**Product**
A six-axis collaborative robot arm with a vacuum gripper. It takes small cartons from a packing line, shows them to a camera and sets them down beside the workers.

**Who needs it**
Packing firms without room for fenced robots. They also want to fit heavier tools of their own.

**Performance**
- 11 kg at the tool flange, 1,300 mm from the shoulder axis, held there as long as needed
- Every joint turns at 180°/s or more; the base turns through at least 270°
- Repeatability ±0.1 mm
- Cartons of 108 x 46 x 30 mm, up to 0.5 kg; gripper no longer than 220 mm
- Arm and gripper together under 60 kg

**Working beside people**
- ISO 10218-1 and ISO/TS 15066; contact must be noticed wherever the arm is touched
- Stays where it is when power fails
- Can be led by hand at the tool, moving only while the worker holds it lightly; letting go or clenching stops it
- Status visible from all round

**Fits to**
- Steel mounting plate: four M10 threads on a 240 mm circle, two 8 mm pins on 252 mm; foot within 310 mm
- Tools to ISO 9409-1-50-4-M6, with a five-pole M8 socket at 24 V
- Cabinet supply: 48 V, 960 W continuous, 55 A for one second
- No compressed air on site

**Environment**
- Indoors, dust and splashes, IP54 for the arm
- No loose cables or hoses between base and hand

**Business**
- 800 a year
- Build cost €12,000 without the cabinet
- We are a machine builder. No single tool may cost over €25,000. One fitter builds an arm at a bench, so faults must show before the arm is closed.

---

**What the shoulder has to hold**

The worst case is the arm stretched out level with 11 kg at the flange. The payload gives 11 × 9.81 × 1.3 = 140 N m. I estimate the links beyond the shoulder at 26.5 kg, centred 0.65 m out, which adds 170 N m. The shoulder axis, A2, must therefore hold about 310 N m without a time limit, so rated torque counts and not peak torque. The same sum gives 130 N m at the elbow (A3) and 24 N m at A4 and A5. A tool that carries the full load 194 mm beyond the flange raises A5 to 45 N m.

**Links side by side**

A fork at shoulder and elbow would support each joint on both sides. It would have to straddle a drive up to 176 mm across, needs a second bearing, and its root stops the arm from folding. I put the links beside each other and let one crossed roller bearing carry each joint. At A1 the tilting load is 2 × 310 / 0.124 = 5 kN, against a rating of 50.9 kN.

The upper arm is 590 mm long, the forearm 532 mm and the hand 178 mm, which makes 1,300 mm. At the shoulder the upper arm stands 101.5 mm off the plane of A1. The elbow brings the A4 axis back into that plane and the wrist does the same for A6, so that the three wrist axes meet in one point and the controller can solve position and direction separately.

**Three drives for six joints**

Six tailored drives would be lightest, but the cost aim favours larger batches. Three sizes serve all the axes. Each has a frameless motor and a hollow strain wave gear, because the wires need the middle.

- A1 and A2: 4.3 N m × 100 × 0.8 = 344 N m, rated 340.
- A3: the gear limits it to 178 N m.
- A4 and A5: the gear limits them to 52 N m.
- A6: the small motor with a 50:1 gear, 25 N m.

The medium drive can't hold A2. The large one at A3 would put 2.6 kg more of bought parts at the elbow, and so 15 N m more on A2, half of its margin.

At 200°/s the large motor turns at 3,333 rpm, inside its 3,400 rpm winding. A5 reaches 260°/s at 4,333 of 4,400 rpm. A fully loaded lift at full speed takes 310 × 3.49 = 1,080 W at the joint, more than the continuous supply even before losses, so it lives on the one-second peak.

Spring-applied brakes sit on the motor shafts. On A2, 7 N m × 100 = 700 N m holds the arm without power.

**Feeling a touch**

Motor current is the cheap way to sense contact, but the gear loses about a fifth of the torque. At A2 that hides 62 N m, or 48 N at the hand. I put a steel flexure between gear and output in every joint. On the large one, four webs 12 mm wide and 2.5 mm thick join hub and rim at a radius of 35.5 mm. At 340 N m each carries 2.4 kN, which is 80 MPa of mean shear and about 500 microstrain at the gauges. The flexure is 42CrMo4, quenched and tempered. Its rim sits in the roller bearing, which keeps bending away from the gauges.

For repeatability, position is read at the gear's output as well as at the motor. Twenty bits at 1,300 mm is a step of 0.008 mm. The flexure's own twist comes after that reading, so the controller must correct it from the measured torque.

**An upper arm that must not twist**

With the upper arm upright and the forearm level, A1's peak torque of up to 530 N m goes through the upper arm as twist. An open casting is easy to wire but soft: its torsion constant is about 220 × 5³ / 3 = 9,200 mm⁴. A cast shell closes it to a tube round 16,000 mm², and 4 × 16,000² × 4.5 / 460 gives 10 million mm⁴. So the shell is structural A356, held by twenty M4 screws. A plastic cover is about thirty times softer in shear and would lose more than nine tenths of that stiffness.

**Castings, covers and bar**

A pressure die for the upper arm would exceed the tool limit. Milling the links from solid would waste most of the block. At 800 a year, sand casting in A356 suits the seven structural pieces, with walls of 4 to 6 mm and milled seats. Caps, forearm cover and wrist dome carry no load and are moulded in PC-ABS, 2.5 mm thick. Drive housings are turned from 6061. Output flanges and rotor shafts are 7075. Flat plates are laser cut.

**Wires through the middle**

Slip rings would allow endless turning, which nobody asked for, and would add cost in six places. Instead, loose fine-stranded wires run through each joint's tube and take its travel as twist. The tube bore is 17 mm on the large and medium drives and 9.5 mm on the small. Bushes and clips hold the bundle on both sides, and a rounded plastic guard lines the mouth. I estimate the wires at under four fifths of the twist that they bear; this needs a life test.

**The hand**

The worker leads the arm by a tapered ring, 137 mm across at the top and 116 mm at the bottom. It has two three-position enabling switches, wired to the safety relay through no processor. Six light segments run round it. A flat panel carries the M8 socket.

**Vacuum without air**

An ejector needs a compressor and a hose along the arm. An 8 W electric pump in the gripper needs only the tool socket. Two bellows cups at 39 mm pitch stop the carton from swivelling, and their 69 mm overall fits its 108 mm face. Together they hold 48 N. A 0.5 kg carton lifted at 1 g asks 9.8 N.

Pump and valve bolt straight onto one aluminium manifold, so there are no hoses inside either. Four steel posts carry it, each in two lengths with the circuit board clamped between them, and the moulded housing stays out of the load path. The cup holder is printed in PA12, because its forked duct would otherwise need drilled and plugged holes.

**Building and servicing**

Each drive is a complete cartridge with sensor, brake and board, and can be run on the bench before it goes in. The fitter works outward from the base: drive, twelve screws, link, twelve screws, clip, plug. A4 goes into the forearm first and backward, because the forearm's bend would block a straight driver. Covers and shell close last, on sealant, and the gripper follows. For service the covers come off and give access to the plugs. Only A4's board lies too deep in the forearm, so its leads are unplugged at their far ends.

**Check against the brief**

- Payload and reach: the reach is met, 1,300 mm. The payload isn't shown yet: A2 needs 310 of 340 N m, or 328 N m if the links grow in step with the mass below, and both rest on my estimate of the links. Their mass and centre must be worked out from the model; if A2 then passes its rating, the links must get lighter or its drive stronger. With 11 kg centred 194 mm further out, 21 N m are added, and that can pass the rating, so tools need a chart of load against distance. Holding the load for hours is to be tested for heat.
- Joint speed: met, 200°/s at the slowest joints, with the supply limit named above.
- Base travel: met, 370°.
- Repeatability: to be tested.
- Mass: met without the force sensor that the foot still needs. I budgeted 46.9 kg, but the pieces add up to nearer 52 kg, which leaves 8 kg for the sensor; whether one that light can bear the arm is to be checked. Any excess beyond the shoulder eats A2's margin.
- Cartons: met on lifting force, 48 N against 9.8 N, where the board is airtight; leaky board and fast sideways moves are to be tested. Gripper length: met, 194 mm.
- Contact noticed wherever the arm is touched: missed for any push that turns no joint, such as one on the column straight at the A1 axis. Elsewhere it is to be tested, as are both safety standards. At full speed the stretched arm's flange moves at 1.3 × 3.49 = 4.5 m/s, so the speed allowed beside people must first be worked out from ISO/TS 15066. Before any arm is released to work beside people, a six-axis force sensor must go under its foot to feel those pushes too, and be tested for how light a push it notices. It adds height, mass and cost, and the model doesn't have it yet.
- Holding without power: met on brake torque at every joint: 700 N m against 310 at A2, 320 against 130 at A3, 80 against 45 at A4 and A5, and 40 against a rated 25 at A6; the sag while the brakes close is to be measured.
- Hand guiding and status light: provided; the stop function is to be tested.
- Mounting plate and socket: met; the foot is 275 mm across, with the connector panel and its plugs standing out beyond it. The force sensor must fit the same threads and pins.
- Tool flange: met. A dowel pressed into the flange would stand 4 mm proud and shut out standard tools that bring their own pin or have no hole. So the flange has only the 6 mm hole, and the dowel is pressed into the gripper's adapter and slips into the flange.
- Supply: 48 V at 20 A is 960 W. Missed as drawn: A1 and A2 together at rated torque and full speed would take 2 × 340 × 3.49 / 0.8 = 2,970 W, or 62 A. The controller must slow any move that would draw more than 20 A for over a second, or more than 55 A at any time; the model doesn't have that function yet.
- No compressed air, no loose lines from base to hand: met. One short lead runs from the hand to the gripper.
- IP54: to be tested. Shafts have lip seals and covers have sealant, but the faces between drive outputs and links are bare metal joints, which need sealant or an O-ring first.
- Build cost: not costed; all parts and labour must be priced against €12,000 before release. Shared drives, sand patterns and plain turned parts serve it.
- Tool limit: no pressure dies are needed; the moulds are not yet priced, and each needs a quote within €25,000.
- One fitter, early faults: served by the bench-run cartridges; the wired arm must also be run before its covers close.

Two more weak spots are my own trade-offs. The screw bosses along the upper arm are about twice as thick as the wall and have neither chill nor riser; a first casting must be cut open to prove them sound. And at peak twist the shell's seam carries about 1.4 kN per screw pitch, which friction alone may not hold. Steel sleeves back it up, but twelve of the fourteen bear only once the seam has slid 0.1 mm, so a first arm must be twisted with 530 N m and show no lasting shift at the hand.

design.py (build123d, millimetres) builds the pieces and their assembly, and ends with product, the parts list, where each made piece names the folder of its shop programs. Its other words: bodies: what moves as one, the first standing still; joins: how the copies of a body hold; joints: a tree, each at 0 in the pose drawn; couples: gears, screws, belts and cables; order: each copy with the way it comes from, and how far; show: about six seconds of the product at work; stands: false if it is held, hung or bolted down; mounted: what a wall, door or bench holds; yearly: how many are made in a year; spec: the ratings, loads, sizes and flows of such a product; drives: what moves each axis; tools: tool points with their payload; harnesses: wires and cables with their ends, holds and runs, cut to length. Part 1 of 4:

FILE: design.py
"""Six-axis collaborative arm, 1300 mm reach, 11 kg payload, with an electric vacuum gripper."""

import math
from bisect import bisect
from collections import defaultdict, namedtuple
from functools import cache
from itertools import accumulate

from build123d import *


# ---- Axes and pose
SHOULDER_HEIGHT = 300
UPPER_ARM = 590
FOREARM = 532
HAND = 178
BASE_TURN = 45  # the base's front, from the plane of the arm
LEAN = 18.6  # upper arm, forward of upright
DIP = 38.9  # forearm, below level
RING_TURN = 15
SEAM = 1  # gap between two links

# ---- Screws: pitch, clearance hole, head diameter, key. Cap screws are of class 12.9; all screws in metal have a locking and sealing patch
METRIC = {2.5: (0.45, 2.9, 4.5, 2), 3: (0.5, 3.4, 5.5, 2.5), 4: (0.7, 4.5, 7, 3), 5: (0.8, 5.5, 8.5, 4), 6: (1, 6.6, 10, 5), 8: (1.25, 9, 13, 6), 10: (1.5, 11, 16, 8)}
BOLTS = 12  # screws in each bolt circle of a joint
PLAY, LINK_PLAY = 0.04, 0.1  # come off the pilots: inside a drive, and in the links and rear caps
PRESS, BALL_GRIP, CLOSE_PLAY = 0.02, 0.01, 0.01  # oversize of pressed seats, and of the rotor's journals (k5); what comes off a close pilot
TUBE_PRESS, NYLON_PRESS = 0.04, 0.1  # oversize of the cable tube in the flexure (s6); undersize of a pressed seat in nylon
NIP = 0.03  # by which each ring of the roller bearing is clamped
ROLLER_SHIM, CODE_SHIM = 0.3, 0.5  # nominal; each shim is chosen to measure when its drive is built
LINER = 0.5  # wall of the rubber liner round the motor's leads
LEAD_IN = 0.5
PIN, PIN_LENGTH = 3, 8  # clocking dowels
PIN_PROUD, PIN_ROOM = 2.5, 3.1  # at an output the dowel stands lower than the spigot, and slips into the link
PIN_ANGLE = 45
M3_THREAD, M4_THREAD, SHIELD_THREAD, HOLDER_THREAD = 7, 9, 8, 9.5  # depths of blind threads, with room for the tap's lead
RING_KEEPER_THREAD, FLANGE_KEEPER_THREAD, RETAINER_THREAD = 10, 9, 4.3
M4_SINK, M6_SINK, KEEPER_SINK = (7.5, 4.2), (10.5, 7), 4  # counterbores
M3_CLOSE, M4_CLOSE = 3.2, 4.3  # close clearance holes
BOARD = 1.6
CORD, CORD_GROOVE = 1.5, (2, 1.2)  # O-rings; width and depth of their grooves
THIN_CORD, THIN_GROOVE = 1, (1.3, 0.8)
THICK_CORD, THICK_GROOVE = 2, (2.6, 1.5)
CLIP_WIDTH, CLIP_THICK, CLIP_OFFSET = 8, 1.5, 9  # cable clips; from the screw to the bundle
BUNDLE, WIDE_BUNDLE, TOOL_BUNDLE = 5.5, 6, 3  # through A1 to A5; a large motor's leads, and A4's with those of two torque sensors; through A6
BUSH_NECK = 9  # in the middle of a drive board


def polar(radius, angle):
    return radius * math.cos(math.radians(angle)), radius * math.sin(math.radians(angle))


def circle_of(diameter, count, start=0):
    return [polar(diameter / 2, start + 360 * k / count) for k in range(count)]


class Drive:
    """Sizes of one drive cartridge: z = 0 is its seat in the link that carries it, +z points to the link that it turns"""

    LIP = 3.5  # of the motor housing, round the circular spline
    ROLLER_PILOT = 4  # of seal ring and output flange, on the roller bearing
    OUT_SPIGOT, CUP_SPIGOT, SPIGOT, CAP_PILOT = 5, 3.5, 2, 3  # heights: into the link, into the flexspline, of the end shield, and of the rear cap on it
    WALL = 8  # front wall of the motor housing
    SPLINE_ROOM = 0.3  # behind the circular spline, so that the motor seats on its lip alone
    BALL_WIDTH = 7
    STOP = 1.5  # shoulder behind a rotor bearing
    RETAINER = 2.5  # plate that holds the front bearing on its shoulder
    BALL_PROUD = 0.2  # of the front bearing over its bore, so that the retainer clamps the outer ring
    CAM_ROOM = 0.3  # over the rotor shaft's end, so that the wave generator clamps the inner ring
    WAVE = 1  # room of the preload spring
    CAM_WEB = 6  # of the wave generator, under its screws
    HUB_SEAL = 4  # height of the soft seal that keeps the grease from the flexure's windows
    GAUGE_TAB = 5
    GUARD_SEAT, GUARD_BRIM = 6, 1.5  # of the plastic guard in the cable tube's mouth
    RING_HEIGHT, READER_GAP, READER_HEAD = 4, 0.4, 1  # code rings and their reader
    CAP_WALL, CAP_FLOOR, CAP_WINDOW, CAP_NOTCH = 3.5, 5, 13, 10  # the rear cap carries the reader, and takes the bridge's heat to the housing
    PAD = 3.5  # from the rear cap to the board
    KEEPERS, KEEPER_ANGLE = 3, 15  # M3 screws that hold the cartridge together until the link's screws are in
    CUP_SCREWS, CAM_SCREWS, MOTOR_SCREWS = 8, 4, 6
    POST_ANGLE = 90  # first of the three board posts; the shield's screws stand between them
    BRAKE_ANGLE = 60

    def __init__(self, name, **sizes):
        self.name = name
        vars(self).update(sizes)
        self.roller_bore, self.roller_d, self.roller_width = self.roller
        self.stub_d, self.tail_bore, self.tail_width = self.tail_bearing  # steadies the cable tube in the rotor's tail
        self.ball_bearing = self.ball_bore, self.ball_d, self.BALL_WIDTH
        self.top = self.floor + self.roller_width
        self.split = self.top - self.ROLLER_PILOT  # gear housing meets seal ring, flexure meets output flange
        self.land, self.land_bore = self.top + ROLLER_SHIM - NIP, self.roller_d - 8  # seal ring and output flange bear on the shims
        self.clamp = self.top + 3  # under the heads of the mounting screws
        self.face = self.clamp + self.screw + 1  # output face
        self.boss = 1.5  # flexspline meets flexure
        self.hub_top = self.boss + self.hub_thick
        self.tube_head = self.hub_top + 2.5
        self.groove_d = self.rim_bore - 1  # of the flexure; the hub seal stops on the ledge that this leaves
        self.spline_front = self.boss - self.cup
        self.spline_back = self.spline_front - self.spline_width
        self.joint = self.spline_back + self.LIP  # gear housing meets motor housing
        self.case_front = self.spline_back - self.SPLINE_ROOM
        self.relief = self.case_front - self.RETAINER  # under the retainer, and behind the motor's flange
        self.ball_mouth = self.relief - self.BALL_PROUD
        self.stack_front = self.spline_back - self.WALL - 1 - self.winding
        self.stack_back = self.stack_front - self.stack
        self.case_back = self.stack_back - self.winding - 1 - self.SPIGOT
        self.shield_back = self.case_back - 6.5
        self.cap_seat, self.cap_brim = self.shield_back + self.CAP_PILOT, self.shield_back - self.CAP_WALL
        self.brake_back = self.shield_back - self.brake_length
        self.code_seat = self.brake_back - self.RING_HEIGHT
        self.shaft_end = self.code_seat + CODE_SHIM
        self.code_face = self.code_seat - self.RING_HEIGHT
        self.reader_seat = self.code_face - self.READER_GAP - self.READER_HEAD
        self.cap_back = self.reader_seat - BOARD
        self.board = self.cap_back - self.PAD
        self.post = round(self.cap_brim - self.board)
        self.front_ball = self.relief - self.BALL_WIDTH
        self.rear_ball = self.shield_back + self.STOP + self.WAVE
        self.cam_back = self.spline_back + 1
        self.shaft_front = self.cam_back - self.CAM_ROOM
        self.sleeve_back = self.shaft_end + self.tail_width
        self.bore_seal = self.sleeve_back + 2
        self.case_d, self.brim_d, self.cap_d = self.stator_d + 13, self.spline_d + 13, self.stator_d - 4
        self.flanged = self.brim_d > self.case_d  # if not, the rear cap's screws go through the motor into the gear housing
        self.ball_hub_d = self.ball_d + 9
        self.post_circle = self.stator_d + 6.5
        self.board_d = self.stator_d + 14
        self.tail_d = self.ball_bore - 1  # rotor shaft under brake disc and code ring
        self.reader_d = self.tail_d + 23
        self.shims = {"outer": (self.land_bore, self.roller_d - 0.2, ROLLER_SHIM), "inner": (self.roller_bore + 0.2, self.out_d - 2, ROLLER_SHIM),
                      "motor": (self.tail_d - 3, self.tail_d - 0.1, CODE_SHIM), "output": (self.stub_d, self.stub_d + 3, CODE_SHIM)}  # on the roller bearing's rings, and under the code rings
        self.brake_circle = self.brake_d - 7
        self.recess_d = self.flange_d + 4
        self.link_thread = self.link_ring + 2
        self.clip_radius = self.out_circle / 2 + self.screw + 9
        self.gauge_radius = (self.tube_d + 4 + self.hub_d) / 4
        self.pitch_d = 2.54 * self.gear
        self.gear_thread = self.gear_length - self.spline_width + 2 * METRIC[self.gear_screw][0]
        self.rim_thread = self.link_length - self.link_flange - (self.face - self.split) + round(1.6 * METRIC[self.screw][0], 1)
        self.mount_spots, self.out_spots, self.gear_spots = (circle_of(d, BOLTS) for d in (self.mount_circle, self.out_circle, self.spline_circle))
        self.ring_keepers, self.flange_keepers = (circle_of(d, self.KEEPERS, self.KEEPER_ANGLE) for d in (self.mount_circle, self.out_circle))
        self.mount_pin, self.out_pin = ([polar(d / 2, PIN_ANGLE)] for d in (self.mount_circle, self.out_circle))
        self.cup_spots = circle_of(self.boss_circle, self.CUP_SCREWS, 22.5)
        self.cam_spots = circle_of((self.ball_bore + self.shaft_bore) / 2, self.CAM_SCREWS)
        self.retainer_spots = circle_of(self.ball_d + 6, 4, 45)
        self.post_spots, self.shield_spots = (circle_of(self.post_circle, 3, self.POST_ANGLE + turn) for turn in (0, 60))
        self.cap_spots = circle_of(self.stator_d + 7.5, 4, 45)
        self.motor_spots = circle_of(self.spline_d + 7.5, self.MOTOR_SCREWS, 30) if self.flanged else self.cap_spots
        self.brake_spots, self.reader_spots = (circle_of(d, 3, self.BRAKE_ANGLE) for d in (self.brake_circle, self.reader_d - 6))


LARGE = Drive("large", screw=6, roller=(100, 150, 20), track=123.8, roller_size=7.6, floor=5, flange_d=176, mount_circle=163, pilot_d=149, pocket_d=132, out_d=115, out_circle=88, spigot_d=76, rim_bore=78, seal_d=125,
              gear=40, spline_d=135, spline_width=17, spline_circle=120, gear_screw=6, cup=28.6, boss_d=64, boss_bore=32, boss_circle=50, boss_thick=8, hub_d=65, hub_thick=12.5, spoke=(12, 2.5),
              stator_d=115, stack=25, winding=6.5, gap_d=87, rotor_bore=72, slots=24, ball_bore=40, ball_d=52, shaft_bore=27, tube_d=22, tube_bore=17, guard=(16, 18), sleeve_d=25, sleeve_length=17, tail_bearing=(20, 32, 7),
              brake_d=96, brake_length=19, window=44, gap_pad=(44, 14, 43), lead_radius=52, lead_slot=(16, 6), link_flange=9, link_ring=13,
              mount_length=40, link_length=35, gear_length=30, cup_screw=10, cup_length=20, cap_length=16)
MEDIUM = Drive("medium", screw=5, roller=(80, 120, 16), track=99, roller_size=6.1, floor=5, flange_d=145, mount_circle=134, pilot_d=124, pocket_d=110, out_d=95, out_circle=71, spigot_d=60, rim_bore=62, seal_d=105,
               gear=32, spline_d=110, spline_width=14, spline_circle=100, gear_screw=5, cup=23.8, boss_d=52, boss_bore=26, boss_circle=40, boss_thick=5, hub_d=52, hub_thick=11.5, spoke=(12, 2),
               stator_d=85, stack=23, winding=5.5, gap_d=63, rotor_bore=51, slots=18, ball_bore=40, ball_d=52, shaft_bore=27, tube_d=22, tube_bore=17, guard=(16, 18), sleeve_d=25, sleeve_length=17, tail_bearing=(20, 32, 7),
               brake_d=72, brake_length=19, window=36, gap_pad=(36, 6, 34.5), lead_radius=38.5, lead_slot=(12, 5), link_flange=8, link_ring=11,
               mount_length=35, link_length=30, gear_length=25, cup_screw=8, cup_length=16, cap_length=16)
SMALL = Drive("small", screw=4, roller=(60, 90, 13), track=74.2, roller_size=4.9, floor=4, flange_d=109, mount_circle=100, pilot_d=86, pocket_d=74, out_d=70, out_circle=52, spigot_d=42, rim_bore=44, seal_d=78,
              gear=20, spline_d=70, spline_width=7.5, spline_circle=62, gear_screw=3, cup=21.3, boss_d=32, boss_bore=16, boss_circle=24, boss_thick=5, hub_d=32, hub_thick=7.5, spoke=(8, 1.5),
              stator_d=70, stack=10, winding=5, gap_d=51, rotor_bore=40, slots=18, ball_bore=30, ball_d=42, shaft_bore=17, tube_d=13.5, tube_bore=9.5, guard=(9, 10), sleeve_d=15, sleeve_length=12, tail_bearing=(12, 21, 5),
              brake_d=58, brake_length=14, window=32, gap_pad=None, lead_radius=31.5, lead_slot=(9, 4), link_flange=6, link_ring=9,
              mount_length=30, link_length=25, gear_length=16, cup_screw=5, cup_length=12, cap_length=50)
FAST_SPOKE = (6, 1)  # width and thickness; A6 has half the torque of A4 and A5, and so a flexure of its own

# ---- Base, with its connectors toward -x
BASE_D, BASE_HEIGHT, BASE_WALL = 194, 184.5, 5
FOOT_D, FOOT_RIM, FLARE_HEIGHT = 275, 12, 56
FOOT_CIRCLE, FOOT_SEAT, FOOT_SPOT_FACE = 240, 16, 22
FOOT_POCKET, POCKET_CIRCLE, POCKET_BLEND = 56, 262, 5  # the scoops round the anchor bolts
WASHER = (10.5, 20, 2)  # ISO 7089, under the M10 anchor bolts
ANCHOR_LENGTH, ANCHOR_GRIP = 30, FOOT_SEAT + WASHER[2]
TABLE = ANCHOR_LENGTH - ANCHOR_GRIP  # height of the sole: the bolts go this deep into the user's steel mounting plate
FOOT_PIN, FOOT_PIN_DEPTH = 8, 8
A1_SEAT = 178
FLOOR_D, FLOOR_THICK, FLOOR_RECESS, FLOOR_CIRCLE, FLOOR_OPENING = 222, 2, 4.5, 208, 194
EARTH_RADIUS, EARTH_ANGLE, EARTH_SEAT, EARTH_LUG, EARTH_THREAD, EARTH_STUD = 88, 225, 20, 18, 12, 25  # the M5 earth stud hangs from a lug over the floor opening
EARTH_SPOT_FACE = (14, 1.5)  # left bare of paint
EARTH_WASHER, EARTH_NUT, EARTH_TAG = (5.3, 10, 0.6), (8, 4.7), 0.8  # the nut across flats, and its height; thickness of the ring terminal
BOX_WIDTH, BOX_HEIGHT, BOX_MIDDLE, BOX_FACE, BOX_BULGE, BOX_CORNER, BOX_FLANGE, BOX_BLEND = 124, 152, 99, 140, 4, 14, 10, 9
COVER_DEPTH, COVER_WALL, COVER_RIM, COVER_EDGE, COVER_SINK = 20, 5, 18, 4, 9
COVER_SCREWS = (100, 128)

# ---- Column, elbow and wrist: z is the axis that turns the housing, x the next axis, whose drive it carries or whose output it is screwed on.
# low and out: the two seams; ball: radius of the outer corner; cut: two points (x, z) of the cap's plane; screws: (along that plane from its first point, across); gate: where along it the cap is gated;
# clip and posts: the angles at which the lower flange is tapped for a cable clip and for the standoffs of a board
Knee = namedtuple("Knee", "low out r_low r_out ball wall face seat below drive cut screws gate clip carries posts", defaults=[()])
COLUMN = Knee(SHOULDER_HEIGHT - BASE_HEIGHT - SEAM, 100.5, BASE_D / 2, 97, 99, 6, SHOULDER_HEIGHT - A1_SEAT - LARGE.face, 96, LARGE, LARGE, ((-98.5, -34), (66, 97.5)), ((42, 61), (160, 70)), 105, 195, True)
ELBOW = Knee(76.5, 113.5, 83, 75, 84, 5, 56, 93, MEDIUM, SMALL, ((-84, -38), (62, 79)), ((42, 54), (136, 66)), 92, 195, False, (0, 120, 240))
WRIST = Knee(71.5, 97.5, 63, 68.5, 74, 4, 53, 92, SMALL, SMALL, ((-72, -28), (88, 68.5)), ((76, 65), (154, 42.5)), 100, 195, True)
ELBOW_POST, ELBOW_BOARD_MARGIN = 40, 14  # the junction board lies just under the axis of A4, so that its clip holds the harness on that axis
CAP_WALL = 2.5
CAP_SEAT, CAP_THREAD = 4, 7  # under the heads of a cap's screws, and in the casting
GATE_POCKET_WIDTH, GATE_POCKET_DEPTH, GATE_POCKET_ENDS = 12, 0.6, (-50, -105)  # across a casting's rim; it takes the stub of the cover's gate, and the sealant fills it

# ---- Upper arm: x from A2 to A3, z from the plane of A1 toward the viewer
ARM_SEAM_A2, ARM_SEAM_A3 = COLUMN.out + SEAM, ELBOW.low + SEAM
ARM_FACE, ARM_SEAT = COLUMN.seat + LARGE.face, ELBOW.face + MEDIUM.face
ARM_RIM, ARM_CROWN, SHELL_WALL = 168, 246, 4  # depths
# z, shoulder radius, elbow radius, half waist, length of the blend at the shoulder, and at the elbow
ARM_LEVELS = [(105, 97.3, 83.6, 26, 145, 130), (110, 97.5, 83.7, 41, 156, 140), (120, 97.9, 83.9, 55, 176, 155), (134, 98.5, 84.2, 65, 200, 172), (150, 99.2, 84.6, 70.5, 222, 188), (ARM_RIM, 100, 85, 73, 240, 200)]
ARM_ROOM = [(110, 92.3, 78.6, 25, 140, 125), (114, 92.5, 78.7, 38, 151, 135), (123, 92.9, 78.9, 51, 171, 150), (136, 93.5, 79.3, 60.5, 196, 168), (152, 94.2, 79.7, 66, 220, 186), (ARM_RIM + 4, 95.2, 80.3, 68.4, 240, 200)]
ARM_RIBS, RIB_THICK, RIB_TOP = (170, 295, 420), 5, 128
SHELL_FULLNESS = 2.3
SHELL_SCREW_PITCH, SHELL_SCREW_ROWS = 84, (83, 73, 67.5, 65.5, 66, 68.5, 73.5)
SHELL_END_SCREWS = ((-92.5, 0), (-55, 74), (UPPER_ARM + 40, 66.5), (UPPER_ARM + 77.5, 0))
SHELL_SEAT, SHELL_THREAD = 17, 14.5  # under the heads of the shell's screws, and in the casting
SLEEVE_D, SLEEVE_LENGTH, SLEEVE_SEAT = 6, 8, 4  # steel dowel sleeves round M4 screws, and how deep they are pressed into the upper arm
SLEEVE_SLIP, SLEEVE_SLOT, SLEEVE_ROOM = 6.03, 1, 6.2  # in the shell: the two seats that locate it (E8), the travel in one of them, and all other seats
PRY_D, PRY_DEPTH, PRY_HEIGHT = 20, 3, 2  # a notch for a lever under each end of the shell
SHELL_NOTCH, SHELL_BOSS = 8, 11  # width of the notches that sink the heads, and of the bosses behind them
CREASE_WIDTH, CREASE_DEPTH, CREASE_FORK = 1.6, 0.5, 36

# ---- Forearm: x from A3 to the wrist centre, y along A5. Rows: x, y0, y1, half height, fullness
FOREARM_SEAM, A4_SEAT = ELBOW.out + SEAM, ELBOW.seat + SMALL.face
A5_SEAM, A5_SEAT = WRIST.low + SEAM, WRIST.face + SMALL.face
FOREARM_END, FOREARM_WALL = 65, 4
FOREARM_ROWS = [(x, y0, y1, -half, half, n, 0) for x, y0, y1, half, n in (
    (FOREARM_SEAM, -75, 75, 75, 2), (150, -76, 78, 76, 2), (190, -71, 88, 76, 2), (230, -46, 112, 72, 2.1), (270, -6, 144, 66, 2.3), (315, 38, 172, 64, 2.5),
    (370, 68, 191, 63, 2.7), (440, 77, 202, 63, 3), (510, 77, 205, 65, 3.2), (FOREARM + FOREARM_END, 77, 205, 65, 3.2))]
FOREARM_COVER = 153  # plane of the service cover
FOREARM_SCREWS, FOREARM_GATE = ((335, 41), (450, 57), (568, 47)), 475

ARM_CLIP, ARM_CLIP_TOP = 15, 140
FOREARM_CLIP, FOREARM_CLIP_DEPTH = 400, 21

# ---- Guiding ring, in the frame of the A6 drive: z points down, x through the socket panel
FLANGE_Z = HAND - WRIST.seat
RING_TOP = WRIST.out + SEAM - WRIST.seat
RING_D, RING_LOW_D, RING_WALL, RING_BOTTOM = 2 * WRIST.r_out, 116, 2.5, FLANGE_Z - 2
BEZEL, LIGHT_HEIGHT, LIGHT_SEGMENTS, LIGHT_GAP, LIGHT_ANGLE = 2, 8.5, 6, 8, 45
LIGHT_BORE, BEZEL_SPIGOT, BEZEL_PLAY, BEZEL_GAP = RING_D - 2 * RING_WALL - 3.2, 5, 0.5, 0.5  # play and gap take the scatter of the mouldings, and the stub of the light ring's gate
BEZEL_CORD, BEZEL_GROOVE = 125, BEZEL + 1  # bore of the O-ring on the spigot, and where its groove begins
LEG_D, LEG_WIDTH, FOOT_BORE = 116, 14, 84  # three legs, whose feet are screwed to the ring core under the tool board
WIPER_D, WIPER_HEIGHT, BAND_D, BAND_HEIGHT = SMALL.flange_d + 6, 3, SMALL.flange_d + 3, 3  # in the bezel, they run on the flange of the A6 drive
LIGHT_TOP, LIGHT_BOTTOM = RING_TOP + BEZEL, RING_TOP + BEZEL + LIGHT_HEIGHT
FACET_DEPTH, PANEL_Z, PANEL_WIDTHS, PANEL_HEIGHT, PANEL_THICK = 8, 57, (60, 55), 49, 2
PANEL_SCREWS = ((-20.5, 26), (20.5, 24))  # down the panel, across it
SOCKET_SPOT, SOCKET_ROOM, SOCKET_TAIL, TOOL_PLUG_TURN = (-5, 2), 14, 6, -20
SWITCH_Z, SWITCH_D, SWITCH_ANGLES = 55, 12, (120, 240)
CORE_D, CORE_BORE, CORE_END, CORE_BRIM, CORE_BRIM_THICK, CORE_WINDOW, CORE_WINDOW_Z = 80, 66, 75, 100, 4.5, 22, 52
CORE_BUSH_ANGLE, CORE_BUNDLE, BUSH_HOLE = 180, 3.5, 8
TOOL_BOARD_D, TOOL_BOARD_BORE, TOOL_BOARD_CIRCLE, TOOL_BOARD_FLAT, BEZEL_FOOT = 120, 83, 92, 50, 2
# ISO 9409-1-50-4-M6
ISO_CIRCLE, ISO_PILOT, ISO_D, ISO_PIN, ISO_PIN_LENGTH, ISO_DEPTH = 50, 31.5, 63, 6, 10, 6
PLATE_D, PLATE_CIRCLE = 94, 86
ADAPTER_PIN_HOLE, ADAPTER_PIN_DEPTH = ISO_PIN - 0.03, 6  # the gripper's h8 dowel is pressed in here, and slips into the flange's H7 hole; the adapter's pilot has the play of a link, so that the two never bind

# ---- Vacuum gripper: z points down from the flange, x to its front
GRIPPER_TURN, HOLDER_TURN = 45, -20
ADAPTER_THICK, COLLAR_D, COLLAR_END = 10, 72, 16
GRIPPER_PLAN = ((50, 42), (19, 73), (4, 73), (-46, 42))  # corners of one half
GRIPPER_CORNER, GRIPPER_WALL = 9, 2.5
GRIPPER_FILLET = 1.5  # inside lid and tub, round their floors; one wall more outside
LID_END, TUB_BEND, TUB_END = 27, 76, 91
LID_SLOPE, TUB_SLOPE = 8, 11
TUB_SEAM = 0.6  # the fine step round the tub where it starts to narrow
BUMPER_SIZE, BUMPER_THICK, BUMPER_Z = (46, 58), 3, 57
MANIFOLD_D, NECK_D, NECK_END, STEM_D, STEM_END = 63, 50, 101, 38, 114
NECK_FLATS, NECK_ACROSS, NECK_FLAT_TOP = 8, 48, TUB_END + 1
POST_CIRCLE, UPPER_POST, LOWER_POST, POST_ROOM = 55, 22, 40, 8.5  # four steel posts carry the manifold from the collar
MANIFOLD_TOP = COLLAR_END + UPPER_POST + BOARD + LOWER_POST
PORT_SPOTS, PORT_D, PLENUM_D, HOLDER_SCREWS = ((-4.5, 0), (4.5, 0)), 3, 15, 28
HOLDER_WASHER, HOLDER_SINK = (4.3, 9, 0.8), 9.5  # ISO 7089, and its counterbore
HOLDER_SEAT = STEM_END + SLEEVE_LENGTH + 0.3  # the nylon is thicker than its sleeves by more than a print scatters, so the washers always nip it before they bottom
PUMP_SCREWS, VALVE_SCREWS = ((-11, 17.5), (-11, -17.5)), ((21.5, 6), (21.5, -6))
PLENUM_DEPTH, HOLDER_PILOT, FILTER_THICK, FITTING_STEM = 12, 3, 2, 10
SENSOR_SPOT, SENSOR_HEIGHT, SENSOR_THREAD, SENSOR_WAY_Z, SENSOR_WAY_D = (PORT_SPOTS[1][0], 16), 22, 5, MANIFOLD_TOP + 6, 2.5  # a plugged cross hole joins the vacuum switch to the valve's port
LID_SCREWS = ((24, 36), (24, -36))
LID_POST, LID_BOSS_D, INSERT_D, INSERT_LENGTH = 60, 8, 4, 6
HOLDER_TOP_D, HOLDER_SHOULDER, HOLDER_END, POD_D, CUP_PITCH = 46, 129, 158, 41, 39
HOLDER_STEP_WIDTH, HOLDER_STEP, HOLDER_SEAM, HOLDER_SEAM_SIZE = 62, 119, 124, 0.6  # the shoulder slopes to a step, and ends in a seam
FITTING_D, FITTING_END, CUP_D, CUP_END = 20, 166.5, 30, 194
CARTON = (108, 46, 30)

UP = (Align.CENTER, Align.CENTER, Align.MIN)
DOWN = (Align.CENTER, Align.CENTER, Align.MAX)


# ---- Lofted bodies

def section(x, y0, y1, z0, z1, n, mid, slope, side):
    """The outline across X at x: y0 to y1 wide at height mid, z0 to z1 high. n: 2 an ellipse, 3 full, 6 nearly square; (above, below) if they differ. Both halves lean in from mid by slope, the draft."""
    y, half, edges = (y0 + y1) / 2, (y1 - y0) / 2, []
    for high, power in zip((z1 - mid, z0 - mid), n if isinstance(n, tuple) else (n, n)):
        if abs(high) < 1e-6:
            edges.append(Edge.make_line((x, y1, mid), (x, y0, mid)))
            continue
        lean = min(slope * abs(high), 0.6 * half)
        turns = [k * math.pi / 400 for k in range(401)]
        rise = [abs(math.sin(t)) ** (2 / power) if 0 < k < 400 else 0 for k, t in enumerate(turns)]
        fine = [Vector(x, y + (half - lean * r) * math.copysign(abs(math.cos(t)) ** (2 / power), math.cos(t)), mid + high * r) for t, r in zip(turns, rise)]
        run = [0, *accumulate((b - a).length for a, b in zip(fine, fine[1:]))]
        spots = [(bisect(run, s := run[-1] * k / 12) - 1, s) for k in range(1, 12)]
        points = [fine[0], *(fine[i] + (fine[i + 1] - fine[i]) * ((s - run[i]) / (run[i + 1] - run[i])) for i, s in spots), fine[-1]]
        ways = [Vector(0, -lean, way * high).normalized() * (run[-1] / 12) for way in (1, -1)]
        edges.append(Edge.make_spline(points, ways, parameters=list(range(13)), scale=False))
    return Wire([edges[side < 0], Edge.make_line((x, y0, mid), (x, y1, mid))] if side else edges)


def rounded(s, depth, how):
    """Rows that close the end s over depth: a "dome", a barrel about "y" or "z" (which narrows at its tip, for draft), or "flat" with an edge of that radius."""
    x, y0, y1, z0, z1, n, mid = s
    y, out = (y0 + y1) / 2, []
    for f in (0.12, 0.2, 0.3, 0.4, 0.5, 0.6, 0.7, 0.8, 0.87, 0.93, 0.97, 0.99, 1):
        fy, fz = {"dome": (1 - (1 - f) ** 1.5, f), "y": (1, f), "z": (f, 1 - (1 - f) ** 4 * 1.3), "flat": (1, 1)}[how]
        edge = abs(depth) * (1 - f) * (how == "flat")
        out.append((x + depth * (1 - math.sqrt(1 - f * f)), y + (y0 - y) * fy + edge, y + (y1 - y) * fy - edge, mid + (z0 - mid) * fz + edge, mid + (z1 - mid) * fz - edge, n, mid))
    return out


def even(rows):
    """Rows at even steps, on curves that pass through the given ones and never overshoot them: a loft through uneven sections bulges."""
    flat = [(*r[:5], *(r[5] if isinstance(r[5], tuple) else (r[5], r[5])), r[6]) for r in rows]
    steps = [math.hypot(b[0] - a[0], max(abs(v - u) for u, v in zip(a[1:5], b[1:5]))) for a, b in zip(flat, flat[1:])]
    rates = [[(v - u) / h for u, v in zip(a, b)] for a, b, h in zip(flat, flat[1:], steps)]
    slopes = [rates[0], *([2 * p * q / (p + q) if p * q > 0 else 0 for p, q in zip(a, b)] for a, b in zip(rates, rates[1:])), rates[-1]]
    out, count = [], min(max(round(sum(steps) / 15), 20), 40)
    for i in range(count):
        s, k = i * sum(steps) / (count - 1), 0
        while k < len(steps) - 1 and s > steps[k]:
            s, k = s - steps[k], k + 1
        t, h = s / steps[k], steps[k]
        r = [(1 + 2 * t) * (1 - t) ** 2 * a + t * (1 - t) ** 2 * h * p + t * t * (3 - 2 * t) * b + t * t * (t - 1) * h * q for a, b, p, q in zip(flat[k], flat[k + 1], slopes[k], slopes[k + 1])]
        out.append((*r[:5], (r[5], r[6]), r[7]))
    return out


def laid(rows, wall, start, end, past):
    rows = [(*r[:5], r[5] if len(r) > 5 else 2.5, r[6] if len(r) > 6 else (r[3] + r[4]) / 2) for r in rows]
    if wall:
        slope = lambda k, i: (rows[min(k + 1, len(rows) - 1)][i] - rows[max(k - 1, 0)][i]) / (rows[min(k + 1, len(rows) - 1)][0] - rows[max(k - 1, 0)][0])
        rows = [(r[0], *(r[i] + wall * math.hypot(1, slope(k, i)) * (1 if i % 2 else -1) for i in range(1, 5)), *r[5:]) for k, r in enumerate(rows)]
    for way, how in ((1, start), (-1, end)):
        first, rest = (rows[0], rows[1:]) if way > 0 else (rows[-1], rows[-2::-1])
        first = (first[0] + way * (wall if how else -past * bool(wall)), *first[1:])
        rows = ((rounded(first, way * max(how[0] - wall, 1), how[1]) if how else [first]) + rest)[::way]
    return even(rows)


def body(rows, wall=0.0, start=None, end=None, side=0, past=1.0, draft=1.5, at=Plane.XY):
    """A smooth solid along X through rows (x, y0, y1, z0, z1, n, mid); n and mid may be left off; mid = z0 (a flat bottom) is for solid bodies with square or dome ends only.
    start, end: (depth, "dome", "y", "z" or "flat") closes that end inside the first or last x, round or with an edge radius, and the next row lies further in than depth; None cuts it square and leaves it open.
    With wall: the room inside, which runs past an open end. side: 1 or -1 gives only what lies above or below mid; a room then reaches 1 past it, so that a half shell is the one less the other. at: where X, Y and Z lie."""
    rows = [(*r[:6], r[6] - side * bool(wall)) for r in laid(rows, wall, start, end, past)]
    near = [(rows[max(k - 1, 0)], rows[min(k + 1, len(rows) - 1)]) for k in range(len(rows))]
    steep = [min(math.hypot(1, max(abs(b[1] - a[1]), abs(b[2] - a[2])) / (b[0] - a[0])), 4) for a, b in near]
    return Solid.make_loft([at * section(*r, math.tan(math.radians(draft)) * s, side) for r, s in zip(rows, steep)])


# ---- Features that many pieces share

def both_sides(spots):
    return [(x, side * y) for x, y in spots for side in ((1, -1) if y else (1,))]


def broken(corners):
    """A closed half section (diameter, z); a third number breaks that corner."""
    points = []
    for before, corner, after in zip(corners[-1:] + corners[:-1], corners, corners[1:] + corners[:1]):
        for d, z, *_ in (before, after) if len(corner) > 2 else ():
            share = corner[2] / math.hypot((d - corner[0]) / 2, z - corner[1])
            points.append((corner[0] + (d - corner[0]) * share, corner[1] + (z - corner[1]) * share))
        if len(corner) == 2:
            points.append(corner)
    return points


def half_section(corners):
    """The sketch of a round piece, to be revolved about z."""
    return Face(Wire.make_polygon([(d / 2, 0, z) for d, z in broken(corners)]))


def bores(spots, diameter, start, end, plane=Plane.XY, draft=0):
    """Round holes or bosses at these spots of a plane, from one height to another; with draft they narrow toward the end."""
    way, length = plane.z_dir * (1 if end > start else -1), abs(end - start)
    feet = [Plane(plane.from_local_coords((x, y, start)), plane.x_dir, way) for x, y in spots]
    if draft:
        return [Solid.make_cone(diameter / 2, diameter / 2 - length * math.tan(math.radians(draft)), length, foot) for foot in feet]
    return [Solid.make_cylinder(diameter / 2, length, foot) for foot in feet]


def above(plane, start=0, end=1000):
    """All that lies between two heights over a plane."""
    return Solid.make_box(2000, 2000, end - start, Plane(plane.from_local_coords((-1000, -1000, start)), plane.x_dir, plane.z_dir))


CENTRE = [(0, 0)]


def clip_spot(s, angle):
    """The screw of the clip that takes the harness out of a drive's bore, toward that angle."""
    return tuple(Vector(s.clip_radius, -CLIP_OFFSET).rotate(Axis.Z, angle))[:2]


def output_socket(s, plane, depth, *clips):
    """What a link loses where it is screwed on a drive's output; the plane is the output face and looks into the link."""
    return [*bores(CENTRE, s.recess_d, 0, -depth - 1, plane),
            plane * Solid.revolve(half_section([(0, -1), (s.spigot_d + 3, -1), (s.spigot_d, LEAD_IN), (s.spigot_d, s.link_flange), (s.out_circle + 2 * s.screw + 2, s.link_flange),
                                                (s.out_circle + 2 * s.screw + 2, s.link_flange + 3), (0, s.link_flange + 3)]), 360, Axis.Z),
            *bores(s.out_spots, METRIC[s.screw][1], -1, s.link_flange + 1, plane),
            *bores(s.out_pin, PIN_ROOM, -1, s.link_flange + 1, plane),
            *bores([clip_spot(s, angle) for angle in clips], 3, -1, s.link_flange + 2, plane)]


def drive_socket(s, plane, depth):
    """What a link loses where it carries a drive; the plane is the drive's seat and looks out of the link."""
    return [*bores(CENTRE, s.recess_d, 0, depth + 1, plane),
            plane * Solid.revolve(half_section([(0, 1), (s.pilot_d + 3, 1), (s.pilot_d, -LEAD_IN), (s.pilot_d, -s.link_ring - 1), (0, -s.link_ring - 1)]), 360, Axis.Z),
            *bores(s.mount_spots, s.screw, 1, -s.link_thread, plane),
            *bores(s.mount_pin, PIN, 1, -PIN_LENGTH / 2 - 1, plane)]


# ---- Base

def box_outline(inset=0):
    """The barrel-shaped outline of the connector boss and its cover."""
    w, h = BOX_WIDTH / 2 - inset, BOX_HEIGHT / 2 - inset
    a, b = w - BOX_BULGE, h - BOX_BULGE
    with BuildSketch(mode=Mode.PRIVATE) as outline:
        with BuildLine():
            for side in (1, -1):
                ThreePointArc((side * a, -b), (side * w, 0), (side * a, b))
                ThreePointArc((-a, side * b), (0, side * h), (a, side * b))
        make_face()
        fillet(outline.vertices(), max(BOX_CORNER - inset, 5))
    return outline.sketch.face()


BOX_PLANE = Plane((-BOX_FACE, 0, BOX_MIDDLE), (0, -1, 0), (-1, 0, 0))
BOX_SPOTS = both_sides([(side * COVER_SCREWS[0] / 2, COVER_SCREWS[1] / 2) for side in (1, -1)])
FOOT_SPOTS, FOOT_PIN_SPOTS = circle_of(FOOT_CIRCLE, 4, 45), circle_of(FOOT_CIRCLE + 12, 2, 90)
FLOOR_SPOTS, POCKET_SPOTS = circle_of(FLOOR_CIRCLE, 4, 20), circle_of(POCKET_CIRCLE, 4, 45)
EARTH_SPOT = polar(EARTH_RADIUS, EARTH_ANGLE)
BASE_SEAT_PLANE = Plane.XY.offset(A1_SEAT)


@cache
def base_skin():
    with BuildPart() as skin:
        with BuildSketch(Plane.XZ) as side:
            Polygon((0, 0), (FOOT_D / 2, 0), (FOOT_D / 2, FOOT_RIM), (BASE_D / 2, FLARE_HEIGHT), (BASE_D / 2, BASE_HEIGHT), (0, BASE_HEIGHT), align=None)
            fillet(side.vertices().filter_by_position(Axis.Y, FLARE_HEIGHT - 1, FLARE_HEIGHT + 1), 22)
            fillet(side.vertices().filter_by_position(Axis.Y, FOOT_RIM - 1, FOOT_RIM + 1), 8)
        revolve(axis=Axis.Z)
        extrude(BOX_PLANE * box_outline(), BOX_FACE - 50, dir=(1, 0, 0))
        fillet([edge for edge in skin.edges() if edge.geom_type not in (GeomType.CIRCLE, GeomType.LINE)], BOX_BLEND)
    return skin.part


@cache
def base_room():
    ceiling, inside = A1_SEAT - LARGE.link_ring, BASE_D - 2 * BASE_WALL
    with BuildPart() as room:
        revolve(half_section([(0, -1), (FLOOR_OPENING, -1), (FLOOR_OPENING, FOOT_RIM), (FOOT_D - 30, FOOT_RIM, 2), (FOOT_D - 30, FOOT_RIM + 8), (inside, FLARE_HEIGHT - 3), (inside, ceiling, 4), (0, ceiling)]), Axis.Z)
        extrude(BOX_PLANE.offset(1) * box_outline(COVER_RIM), 20, dir=(1, 0, 0))
        extrude(BOX_PLANE.offset(-BOX_FLANGE) * box_outline(BASE_WALL), BOX_FACE - 60, dir=(1, 0, 0))
        add(bores(CENTRE, BASE_D, ceiling, BASE_HEIGHT), mode=Mode.SUBTRACT)
        add(bores(POCKET_SPOTS, FOOT_POCKET + 2 * BASE_WALL, 0, FLARE_HEIGHT), mode=Mode.SUBTRACT)  # metal round the bolt pockets
        with BuildSketch(Plane.XY.offset(EARTH_SEAT + EARTH_THREAD)):  # earth lug
            with Locations(Location(EARTH_SPOT, EARTH_ANGLE) * Pos(EARTH_LUG / 2, 0)):
                SlotCenterToCenter(EARTH_LUG, EARTH_LUG)
        extrude(amount=-EARTH_THREAD - EARTH_SPOT_FACE[1], mode=Mode.SUBTRACT)
    return room.part


def bolt_pockets():
    with BuildPart(mode=Mode.PRIVATE) as pockets:
        with BuildSketch(Plane.XY.offset(FOOT_SEAT + 2)):
            with PolarLocations(POCKET_CIRCLE / 2, 4, 45):
                Circle(FOOT_POCKET / 2)
        extrude(amount=FLARE_HEIGHT)
        fillet(pockets.edges().group_by(Axis.Z)[0], POCKET_BLEND)
    return pockets.part


def make_base():
    with BuildPart() as base:
        add(base_skin())
        add(base_room(), mode=Mode.SUBTRACT)
        add(drive_socket(LARGE, BASE_SEAT_PLANE, BASE_HEIGHT - A1_SEAT), mode=Mode.SUBTRACT)
        add(bolt_pockets(), mode=Mode.SUBTRACT)
        add(bores(FOOT_SPOTS, FOOT_SPOT_FACE, FOOT_SEAT, FLARE_HEIGHT), mode=Mode.SUBTRACT)
        add(bores(FOOT_SPOTS, METRIC[10][1], 0, FOOT_SEAT), mode=Mode.SUBTRACT)
        add(bores(FOOT_PIN_SPOTS, FOOT_PIN, 0, FOOT_PIN_DEPTH), mode=Mode.SUBTRACT)
        add(bores(CENTRE, FLOOR_D + 1, 0, FLOOR_RECESS), mode=Mode.SUBTRACT)
        add(bores(FLOOR_SPOTS, 4, 0, FOOT_RIM + 1), mode=Mode.SUBTRACT)
        add(bores(BOX_SPOTS, 4, 0, -BOX_FLANGE - 3, BOX_PLANE), mode=Mode.SUBTRACT)
        add(bores([EARTH_SPOT], EARTH_SPOT_FACE[0], FOOT_RIM, EARTH_SEAT), mode=Mode.SUBTRACT)
        add(bores([EARTH_SPOT], 5, EARTH_SEAT, EARTH_SEAT + EARTH_THREAD), mode=Mode.SUBTRACT)
    return base.part


# ---- Column, elbow, wrist and their caps

@cache
def knee_skin(k, wall=0):
    """Ovals in a fan of planes round the inner corner, from the lower seam to the drive's seam."""
    corner, sections, count = Vector(k.out, 0, -k.low), [], 13
    ease = lambda t: t * t * (3 - 2 * t)
    back = [Vector(-k.r_low - (k.ball - k.r_low) * math.sin(math.pi / 2 * i / 50), 0, -k.low * (1 - i / 50)) for i in range(50)]
    back += [Vector(-k.ball * math.cos(math.pi / 2 * i / 50), 0, k.ball * math.sin(math.pi / 2 * i / 50)) for i in range(50)]
    back += [Vector(k.out * i / 50, 0, k.ball + (k.r_out - k.ball) * ease(i / 50)) for i in range(51)]
    spine = Wire.make_polygon(back, close=False)
    for i in range(count):
        t = i / (count - 1)
        far = spine.position_at(t)
        way = (far - corner).normalized()
        near = corner + way * (1 / math.hypot(way.X / (k.out - k.r_low), way.Z / (k.low - k.r_out)))
        half = k.r_low + (k.r_out - k.r_low) * ease(t) + (k.ball - 1.5 - (k.r_low + k.r_out) / 2) * math.sin(math.pi * t) ** 2
        widest = far - way * min(half, (far - near).length / 2)
        rim = [widest - way * x * (((near if x > 0 else far) - widest).length - wall) + Vector(0, half - wall, 0) * y for x, y in circle_of(2, 36)]
        sections.append(Wire([Edge.make_spline(arc, parameters=list(range(len(arc)))) for arc in (rim[:5], rim[4:33], rim[32:] + rim[:1])]))
    return Solid.make_loft(sections)


def cap_plane(k):
    (x0, z0), (x1, z1) = k.cut
    return Plane((x0, 0, z0), (x1 - x0, 0, z1 - z0), (z0 - z1, 0, x1 - x0))


def knee_face(k):
    return Plane.XY.offset(-k.face)


def knee_seat(k):
    return Plane((k.seat, 0, 0), (0, 0, 1), (1 if k.carries else -1, 0, 0))


def lugs(spots, plane, width, depth):
    """Screw lugs under a rim; each runs out sideways into the wall."""
    with BuildPart(mode=Mode.PRIVATE) as pads:
        with BuildSketch(plane.offset(5)):
            with Locations([(x, y + math.copysign(15, y)) for x, y in spots]):
                SlotCenterToCenter(30, width, rotation=90)
        extrude(amount=-depth - 5)
    return pads.part


def gate_pocket(rim, x):
    with BuildPart(mode=Mode.PRIVATE) as pocket:
        with BuildSketch(rim.offset(-GATE_POCKET_DEPTH)):
            SlotCenterPoint((x, sum(GATE_POCKET_ENDS) / 2), (x, GATE_POCKET_ENDS[0]), GATE_POCKET_WIDTH)
        extrude(amount=2 * GATE_POCKET_DEPTH)
    return pocket.part


@cache
def knee_room(k):
    with BuildPart() as room:
        add(knee_skin(k, k.wall))
        add(above(knee_face(k), -100, k.below.link_flange + 1.5), mode=Mode.SUBTRACT)
        add(above(Plane.YZ, k.seat - (k.drive.link_ring if k.carries else k.drive.link_flange + 1.5)), mode=Mode.SUBTRACT)
        add(lugs(both_sides(k.screws), cap_plane(k), 9, 13), mode=Mode.SUBTRACT)
    return room.part


def make_knee(k):
    with BuildPart() as knee:
        add(knee_skin(k))
        add(knee_room(k), mode=Mode.SUBTRACT)
        add(above(cap_plane(k)), mode=Mode.SUBTRACT)
        add(output_socket(k.below, knee_face(k), k.low - k.face, k.clip, *k.posts), mode=Mode.SUBTRACT)
        add((drive_socket if k.carries else output_socket)(k.drive, knee_seat(k), k.out - k.seat), mode=Mode.SUBTRACT)
        add(bores(both_sides(k.screws), 3, 0, -CAP_THREAD, cap_plane(k)), mode=Mode.SUBTRACT)
        add(gate_pocket(cap_plane(k), k.gate), mode=Mode.SUBTRACT)
    return knee.part


def make_column():
    return make_knee(COLUMN)


def make_elbow():
    return make_knee(ELBOW)


def make_wrist():
    return make_knee(WRIST)


ELBOW_POST_SPOTS = [clip_spot(ELBOW.below, angle) for angle in ELBOW.posts]


def elbow_board_outline():
    with BuildSketch(mode=Mode.PRIVATE) as outline:
        Polygon(*ELBOW_POST_SPOTS, align=None)
        offset(amount=ELBOW_BOARD_MARGIN)
    return outline.sketch


def make_elbow_board():
    with BuildPart() as board:
        extrude(elbow_board_outline(), BOARD)
        with Locations(ELBOW_POST_SPOTS):
            Hole(M3_CLOSE / 2)
    return board.part


def screw_bosses(spots, screw, seat):
    """The bosses of a cover whose rim lies on z = 0."""
    return bores(spots, METRIC[screw][2] + 3.5, 0, seat + 45, draft=-1)


def screw_wells(spots, screw, seat):
    """The holes in those bosses, and the wells that sink the screw heads."""
    return [*bores(spots, METRIC[screw][1], -1, seat, draft=-0.6), *bores(spots, METRIC[screw][2] + 0.8, seat, seat + 60, draft=-0.6)]


def moulded_cover(skin, room, spots, screw, seat):
    """What stands above z = 0 of a skin, hollowed by its room, with bosses and wells for its screws."""
    with BuildPart(mode=Mode.PRIVATE) as hollow:
        add(room)
        add(screw_bosses(spots, screw, seat), mode=Mode.SUBTRACT)
    with BuildPart(mode=Mode.PRIVATE) as cover:
        add(skin)
        add(above(Plane.XY, -1000, 0), mode=Mode.SUBTRACT)
        add(hollow.part, mode=Mode.SUBTRACT)
        add(screw_wells(spots, screw, seat), mode=Mode.SUBTRACT)
    return cover.part


def cap_form(k):
    flat = cap_plane(k).location.inverse()
    return flat * knee_skin(k), flat * knee_skin(k, CAP_WALL), both_sides(k.screws), 3, CAP_SEAT


def make_column_cap():
    return moulded_cover(*cap_form(COLUMN))


def make_elbow_cap():
    return moulded_cover(*cap_form(ELBOW))


def make_wrist_dome():
    return moulded_cover(*cap_form(WRIST))


# ---- Upper arm and its shell

SHELL_SPOTS = both_sides([*((UPPER_ARM / 2 + (i - 3) * SHELL_SCREW_PITCH, y) for i, y in enumerate(SHELL_SCREW_ROWS)), *SHELL_END_SCREWS])
# The sleeves along both flanks are pressed into the arm alone. The middle pair locates the shell, in a round seat and a slot that points at it, and shares the seam's shear with the screws' friction;
# the others stand clear, and stop the seam from sliding in a collision
SHELL_DOWEL_SPOTS = SHELL_SPOTS[:2 * len(SHELL_SCREW_ROWS)]
SHELL_PIVOT, SHELL_SLIDE = (at for at in SHELL_DOWEL_SPOTS if at[0] == UPPER_ARM / 2)
SHELL_CLEAR_SPOTS = [at for at in SHELL_DOWEL_SPOTS if at not in (SHELL_PIVOT, SHELL_SLIDE)]
PRY_SPOTS = [(x + way * (radius + PRY_D / 2 - PRY_DEPTH), 0) for x, way, radius in zip((0, UPPER_ARM), (-1, 1), ARM_LEVELS[-1][1:3])]
ARM_CLIP_SPOTS = [(x, -CLIP_OFFSET) for x in ARM_RIBS]
ARM_FACE_PLANE = Plane.XY.offset(ARM_FACE)
ARM_SEAT_PLANE = Plane((UPPER_ARM, 0, ARM_SEAT), (1, 0, 0), (0, 0, -1))


def arm_outline(z, shoulder, elbow, waist, shoulder_blend, elbow_blend):
    """Two round ends, joined to a straight waist by hollow arcs."""
    edges = [Edge.make_line((shoulder_blend, side * waist, z), (UPPER_ARM - elbow_blend, side * waist, z)) for side in (1, -1)]
    for x, way, radius, blend in ((0, 1, shoulder, shoulder_blend), (UPPER_ARM, -1, elbow, elbow_blend)):
        hollow = (blend ** 2 + waist ** 2 - radius ** 2) / (2 * (radius - waist))
        u, v = (size * radius / (radius + hollow) for size in (blend, waist + hollow))
        edges.append(Edge.make_three_point_arc((x + way * u, v, z), (x - way * radius, 0, z), (x + way * u, -v, z)))
        edges += [Edge.make_tangent_arc((x + way * blend, side * waist, z), (-way, 0, 0), (x + way * u, side * v, z)) for side in (1, -1)]
    return Wire(edges)

@cache
def arm_skin():
    z, shoulder, elbow = ARM_LEVELS[0][:3]
    with BuildPart() as skin:
        loft([Face(arm_outline(*level)) for level in ARM_LEVELS])
        add(bores(CENTRE, 2 * shoulder - 0.6, z, ARM_SEAM_A2, draft=1.2))
        add(bores([(UPPER_ARM, 0)], 2 * elbow - 0.4, z, ARM_SEAM_A3, draft=1.2))
    return skin.part


@cache
def arm_room():
    floor = ARM_FACE + LARGE.link_flange + 1.5
    with BuildPart() as room:
        loft([Face(arm_outline(*level)) for level in ARM_ROOM])
        add(bores([(UPPER_ARM, 0)], 2 * ARM_ROOM[0][2] - 1, ARM_ROOM[0][0], ARM_SEAT + MEDIUM.link_ring, draft=2))
        add(bores(CENTRE, 2 * ARM_LEVELS[-1][1] - 4, ARM_SEAM_A2, floor, draft=2), mode=Mode.SUBTRACT)  # the shoulder's flange and its drum
        with BuildSketch(Plane.XZ):  # ribs
            with Locations([(x, RIB_TOP) for x in ARM_RIBS]):
                Trapezoid(RIB_THICK + 2, 28, 88, align=(Align.CENTER, Align.MAX))
        extrude(amount=100, both=True, mode=Mode.SUBTRACT)
        add(bores(SHELL_SPOTS, 10, ARM_RIM + 5, ARM_SEAT, draft=-1.5), mode=Mode.SUBTRACT)  # screw bosses
        add(bores(ARM_CLIP_SPOTS, 12, ARM_CLIP_TOP, ARM_SEAT, draft=-2), mode=Mode.SUBTRACT)
    return room.part


def sleeve_seats(spots, diameter, depth, plane=Plane.XY, travel=0):
    """Seats with a lead-in; the plane is the rim and looks into the piece. With travel they are slots along its y."""
    with BuildPart(mode=Mode.PRIVATE) as seats:
        for width, amount, taper in ((diameter, depth, 0), (diameter + 2 * LEAD_IN, LEAD_IN, 45)):
            with BuildSketch(plane):
                with Locations(spots):
                    if travel:
                        SlotCenterToCenter(travel, width, rotation=90)
                    else:
                        Circle(width / 2)
            extrude(amount=amount, taper=taper)
    return seats.part


def make_upper_arm():
    with BuildPart() as arm:
        add(arm_skin())
        add(arm_room(), mode=Mode.SUBTRACT)
        add(output_socket(LARGE, ARM_FACE_PLANE, ARM_FACE - ARM_SEAM_A2, ARM_CLIP), mode=Mode.SUBTRACT)
        add(drive_socket(MEDIUM, ARM_SEAT_PLANE, ARM_SEAT - ARM_SEAM_A3), mode=Mode.SUBTRACT)
        add(bores(SHELL_SPOTS, 4, ARM_RIM, ARM_RIM - SHELL_THREAD), mode=Mode.SUBTRACT)
        add(sleeve_seats(SHELL_DOWEL_SPOTS, SLEEVE_D, SLEEVE_SEAT, Plane((0, 0, ARM_RIM), (1, 0, 0), (0, 0, -1))), mode=Mode.SUBTRACT)
        add(bores(PRY_SPOTS, PRY_D, ARM_RIM + 1, ARM_RIM - PRY_HEIGHT), mode=Mode.SUBTRACT)
        add(bores(ARM_CLIP_SPOTS, 3, ARM_CLIP_TOP, ARM_CLIP_TOP - CAP_THREAD), mode=Mode.SUBTRACT)
    return arm.part


def shell_crown(wall=0):
    """The shell's cross curve from rim to ridge: (height, share of the width)."""
    turns = [math.radians(a) for a in (0, 9, 20, 32, 45, 58, 70, 81, 88.5)]
    return [((ARM_CROWN - ARM_RIM - wall) * math.sin(t) ** (2 / SHELL_FULLNESS), math.cos(t) ** (2 / SHELL_FULLNESS) * (1 - 0.03 * math.sin(t))) for t in turns]


@cache
def shell_skin(wall=0):
    _, shoulder, elbow, waist, *blends = ARM_LEVELS[-1]
    return Solid.make_loft([arm_outline(z or -bool(wall), *((r - wall) * share for r in (shoulder, elbow, waist)), *blends) for z, share in shell_crown(wall)])


@cache
def shell_creases():
    """The fine line along the ridge, which forks at both ends."""
    with BuildPart() as lines:
        with BuildSketch(Plane.XY.offset(SHELL_SEAT)):
            with Locations((UPPER_ARM / 2, 0)):
                Rectangle(UPPER_ARM + 1, CREASE_WIDTH)
            with Locations([Location((x, 0), turn + side * CREASE_FORK) for x, turn in ((0, 180), (UPPER_ARM, 0)) for side in (1, -1)]):
                Rectangle(110, CREASE_WIDTH, align=(Align.MIN, Align.CENTER))
        extrude(amount=ARM_CROWN - ARM_RIM)
        add(shell_skin(CREASE_DEPTH), mode=Mode.SUBTRACT)
    return lines.part


def shell_notch_angle(x, y):
    """Each screw's notch runs out of the flank, away from the ridge."""
    return math.degrees(math.atan2(y, x - min(max(x, 0), UPPER_ARM)))


def shell_slots(width, start, taper=0):
    with BuildPart(mode=Mode.PRIVATE) as slots:
        with BuildSketch(Plane.XY.offset(start)):
            with Locations([Location(at, shell_notch_angle(*at)) * Pos(width / 2, 0) for at in SHELL_SPOTS]):
                SlotCenterToCenter(width, width)
        extrude(amount=ARM_CROWN - ARM_RIM, taper=taper)
    return slots.part


def make_arm_shell():
    """Cast like the arm: it closes the open channel to a tube, which carries the twist of the offset forearm."""
    with BuildPart() as room:
        add(shell_skin(SHELL_WALL))
        add(shell_slots(SHELL_BOSS, -2.5, -1), mode=Mode.SUBTRACT)
    with BuildPart() as shell:
        add(shell_skin())
        add(shell_creases(), mode=Mode.SUBTRACT)
        add(room.part, mode=Mode.SUBTRACT)
        add(bores(SHELL_SPOTS, METRIC[4][1], 0, SHELL_SEAT), mode=Mode.SUBTRACT)
        for spots, diameter, travel in (([SHELL_PIVOT], SLEEVE_SLIP, 0), ([SHELL_SLIDE], SLEEVE_SLIP, SLEEVE_SLOT), (SHELL_CLEAR_SPOTS, SLEEVE_ROOM, 0)):
            add(sleeve_seats(spots, diameter, SLEEVE_SEAT + 0.5, travel=travel), mode=Mode.SUBTRACT)
        add(shell_slots(SHELL_NOTCH, SHELL_SEAT), mode=Mode.SUBTRACT)
    return shell.part


# ---- Forearm and its cover

A4_SEAT_PLANE = Plane((A4_SEAT, 0, 0), (0, -1, 0), (-1, 0, 0))
A5_SEAT_PLANE = Plane((FOREARM, A5_SEAT, 0), (1, 0, 0), (0, -1, 0))
FOREARM_COVER_PLANE = Plane((0, FOREARM_COVER, 0), (1, 0, 0), (0, 1, 0))


@cache
def forearm_loft(wall=0):
    return body(FOREARM_ROWS, wall, end=(FOREARM_END, "dome"))


@cache
def forearm_skin():
    with BuildPart() as skin:
        add(forearm_loft())
        add(bores(CENTRE, 2 * WRIST.r_low, A5_SEAT - A5_SEAM, -45, A5_SEAT_PLANE, draft=3))  # collar at A5
    return skin.part


@cache
def forearm_room():
    with BuildPart() as room:
        add(forearm_loft(FOREARM_WALL))
        add(bores(CENTRE, 2 * (WRIST.r_low - FOREARM_WALL) - 2, 0, -45, A5_SEAT_PLANE, draft=3))
        add(bores(CENTRE, 2 * WRIST.r_low, 1, -SMALL.link_ring, A5_SEAT_PLANE), mode=Mode.SUBTRACT)
        add(above(A4_SEAT_PLANE, -SMALL.link_ring), mode=Mode.SUBTRACT)
        add(lugs(both_sides(FOREARM_SCREWS), FOREARM_COVER_PLANE, 9, 13), mode=Mode.SUBTRACT)
        add(bores([(FOREARM_CLIP, -CLIP_OFFSET)], 11, -FOREARM_CLIP_DEPTH, -90, FOREARM_COVER_PLANE), mode=Mode.SUBTRACT)
    return room.part


def make_forearm():
    with BuildPart() as arm:
        add(forearm_skin())
        add(forearm_room(), mode=Mode.SUBTRACT)
        add(above(FOREARM_COVER_PLANE), mode=Mode.SUBTRACT)
        add(drive_socket(SMALL, A4_SEAT_PLANE, A4_SEAT - FOREARM_SEAM), mode=Mode.SUBTRACT)
        add(drive_socket(SMALL, A5_SEAT_PLANE, A5_SEAT - A5_SEAM), mode=Mode.SUBTRACT)
        add(bores(both_sides(FOREARM_SCREWS), 3, 0, -CAP_THREAD, FOREARM_COVER_PLANE), mode=Mode.SUBTRACT)
        add(gate_pocket(FOREARM_COVER_PLANE, FOREARM_GATE), mode=Mode.SUBTRACT)
        add(bores([(FOREARM_CLIP, -CLIP_OFFSET)], 3, -FOREARM_CLIP_DEPTH, -FOREARM_CLIP_DEPTH - CAP_THREAD, FOREARM_COVER_PLANE), mode=Mode.SUBTRACT)
    return arm.part


def forearm_cover_form():
    flat = FOREARM_COVER_PLANE.location.inverse()
    return flat * forearm_loft(), flat * forearm_loft(CAP_WALL), both_sides(FOREARM_SCREWS), 3, CAP_SEAT


def make_forearm_cover():
    return moulded_cover(*forearm_cover_form())


# ---- Made pieces of a drive cartridge, in its frame

def gear_housing_profile(s):
    width, depth = CORD_GROOVE
    pilot = s.pilot_d - LINK_PLAY
    return [(s.pitch_d + 3, s.spline_front), (s.spline_d, s.spline_front), (s.spline_d, s.joint, 0.2), (pilot, s.joint, 0.8), (pilot, -4 - width), (s.pilot_d - 2 * depth, -4 - width), (s.pilot_d - 2 * depth, -4), (pilot, -4),
            (pilot, 0), (s.flange_d, 0, LEAD_IN), (s.flange_d, s.split, LEAD_IN), (s.roller_d, s.split, LEAD_IN), (s.roller_d, s.floor), (s.land_bore, s.floor), (s.land_bore, s.floor - 1),
            (s.pocket_d, s.floor - 1), (s.pocket_d, s.boss - 1), (s.pitch_d + 3, s.boss - 1)]


def make_gear_housing(s):
    with BuildPart() as housing:
        revolve(half_section(gear_housing_profile(s)), Axis.Z)
        with Locations((0, 0, s.split)):
            with Locations(s.mount_spots):
                Hole(METRIC[s.screw][1] / 2)
        add(bores(s.ring_keepers, 3, s.split, s.split - RING_KEEPER_THREAD), mode=Mode.SUBTRACT)
        add(bores(s.mount_pin, PIN, 0, s.split), mode=Mode.SUBTRACT)
        add(bores(s.gear_spots, s.gear_screw, s.spline_front, s.spline_front + s.gear_thread), mode=Mode.SUBTRACT)
        add(bores(s.motor_spots, 3, s.joint, s.joint + M3_THREAD), mode=Mode.SUBTRACT)
    return housing.part


def seal_ring_profile(s):
    return [(s.out_d + 2, s.land + 0.5), (s.land_bore, s.land + 0.5), (s.land_bore, s.land), (s.roller_d, s.land), (s.roller_d, s.split, LEAD_IN), (s.flange_d, s.split, LEAD_IN), (s.flange_d, s.clamp, LEAD_IN),
            (s.seal_d + 8, s.clamp), (s.seal_d + 8, s.top + 7, LEAD_IN), (s.seal_d, s.top + 7, LEAD_IN), (s.seal_d, s.top + 2), (s.out_d + 2, s.top + 2)]


def make_seal_ring(s):
    with BuildPart() as ring:
        revolve(half_section(seal_ring_profile(s)), Axis.Z)
        for spots, screw in ((s.mount_spots, s.screw), (s.ring_keepers, 3)):
            with Locations([(x, y, s.clamp) for x, y in spots]):
                Hole(METRIC[screw][1] / 2)
    return ring.part
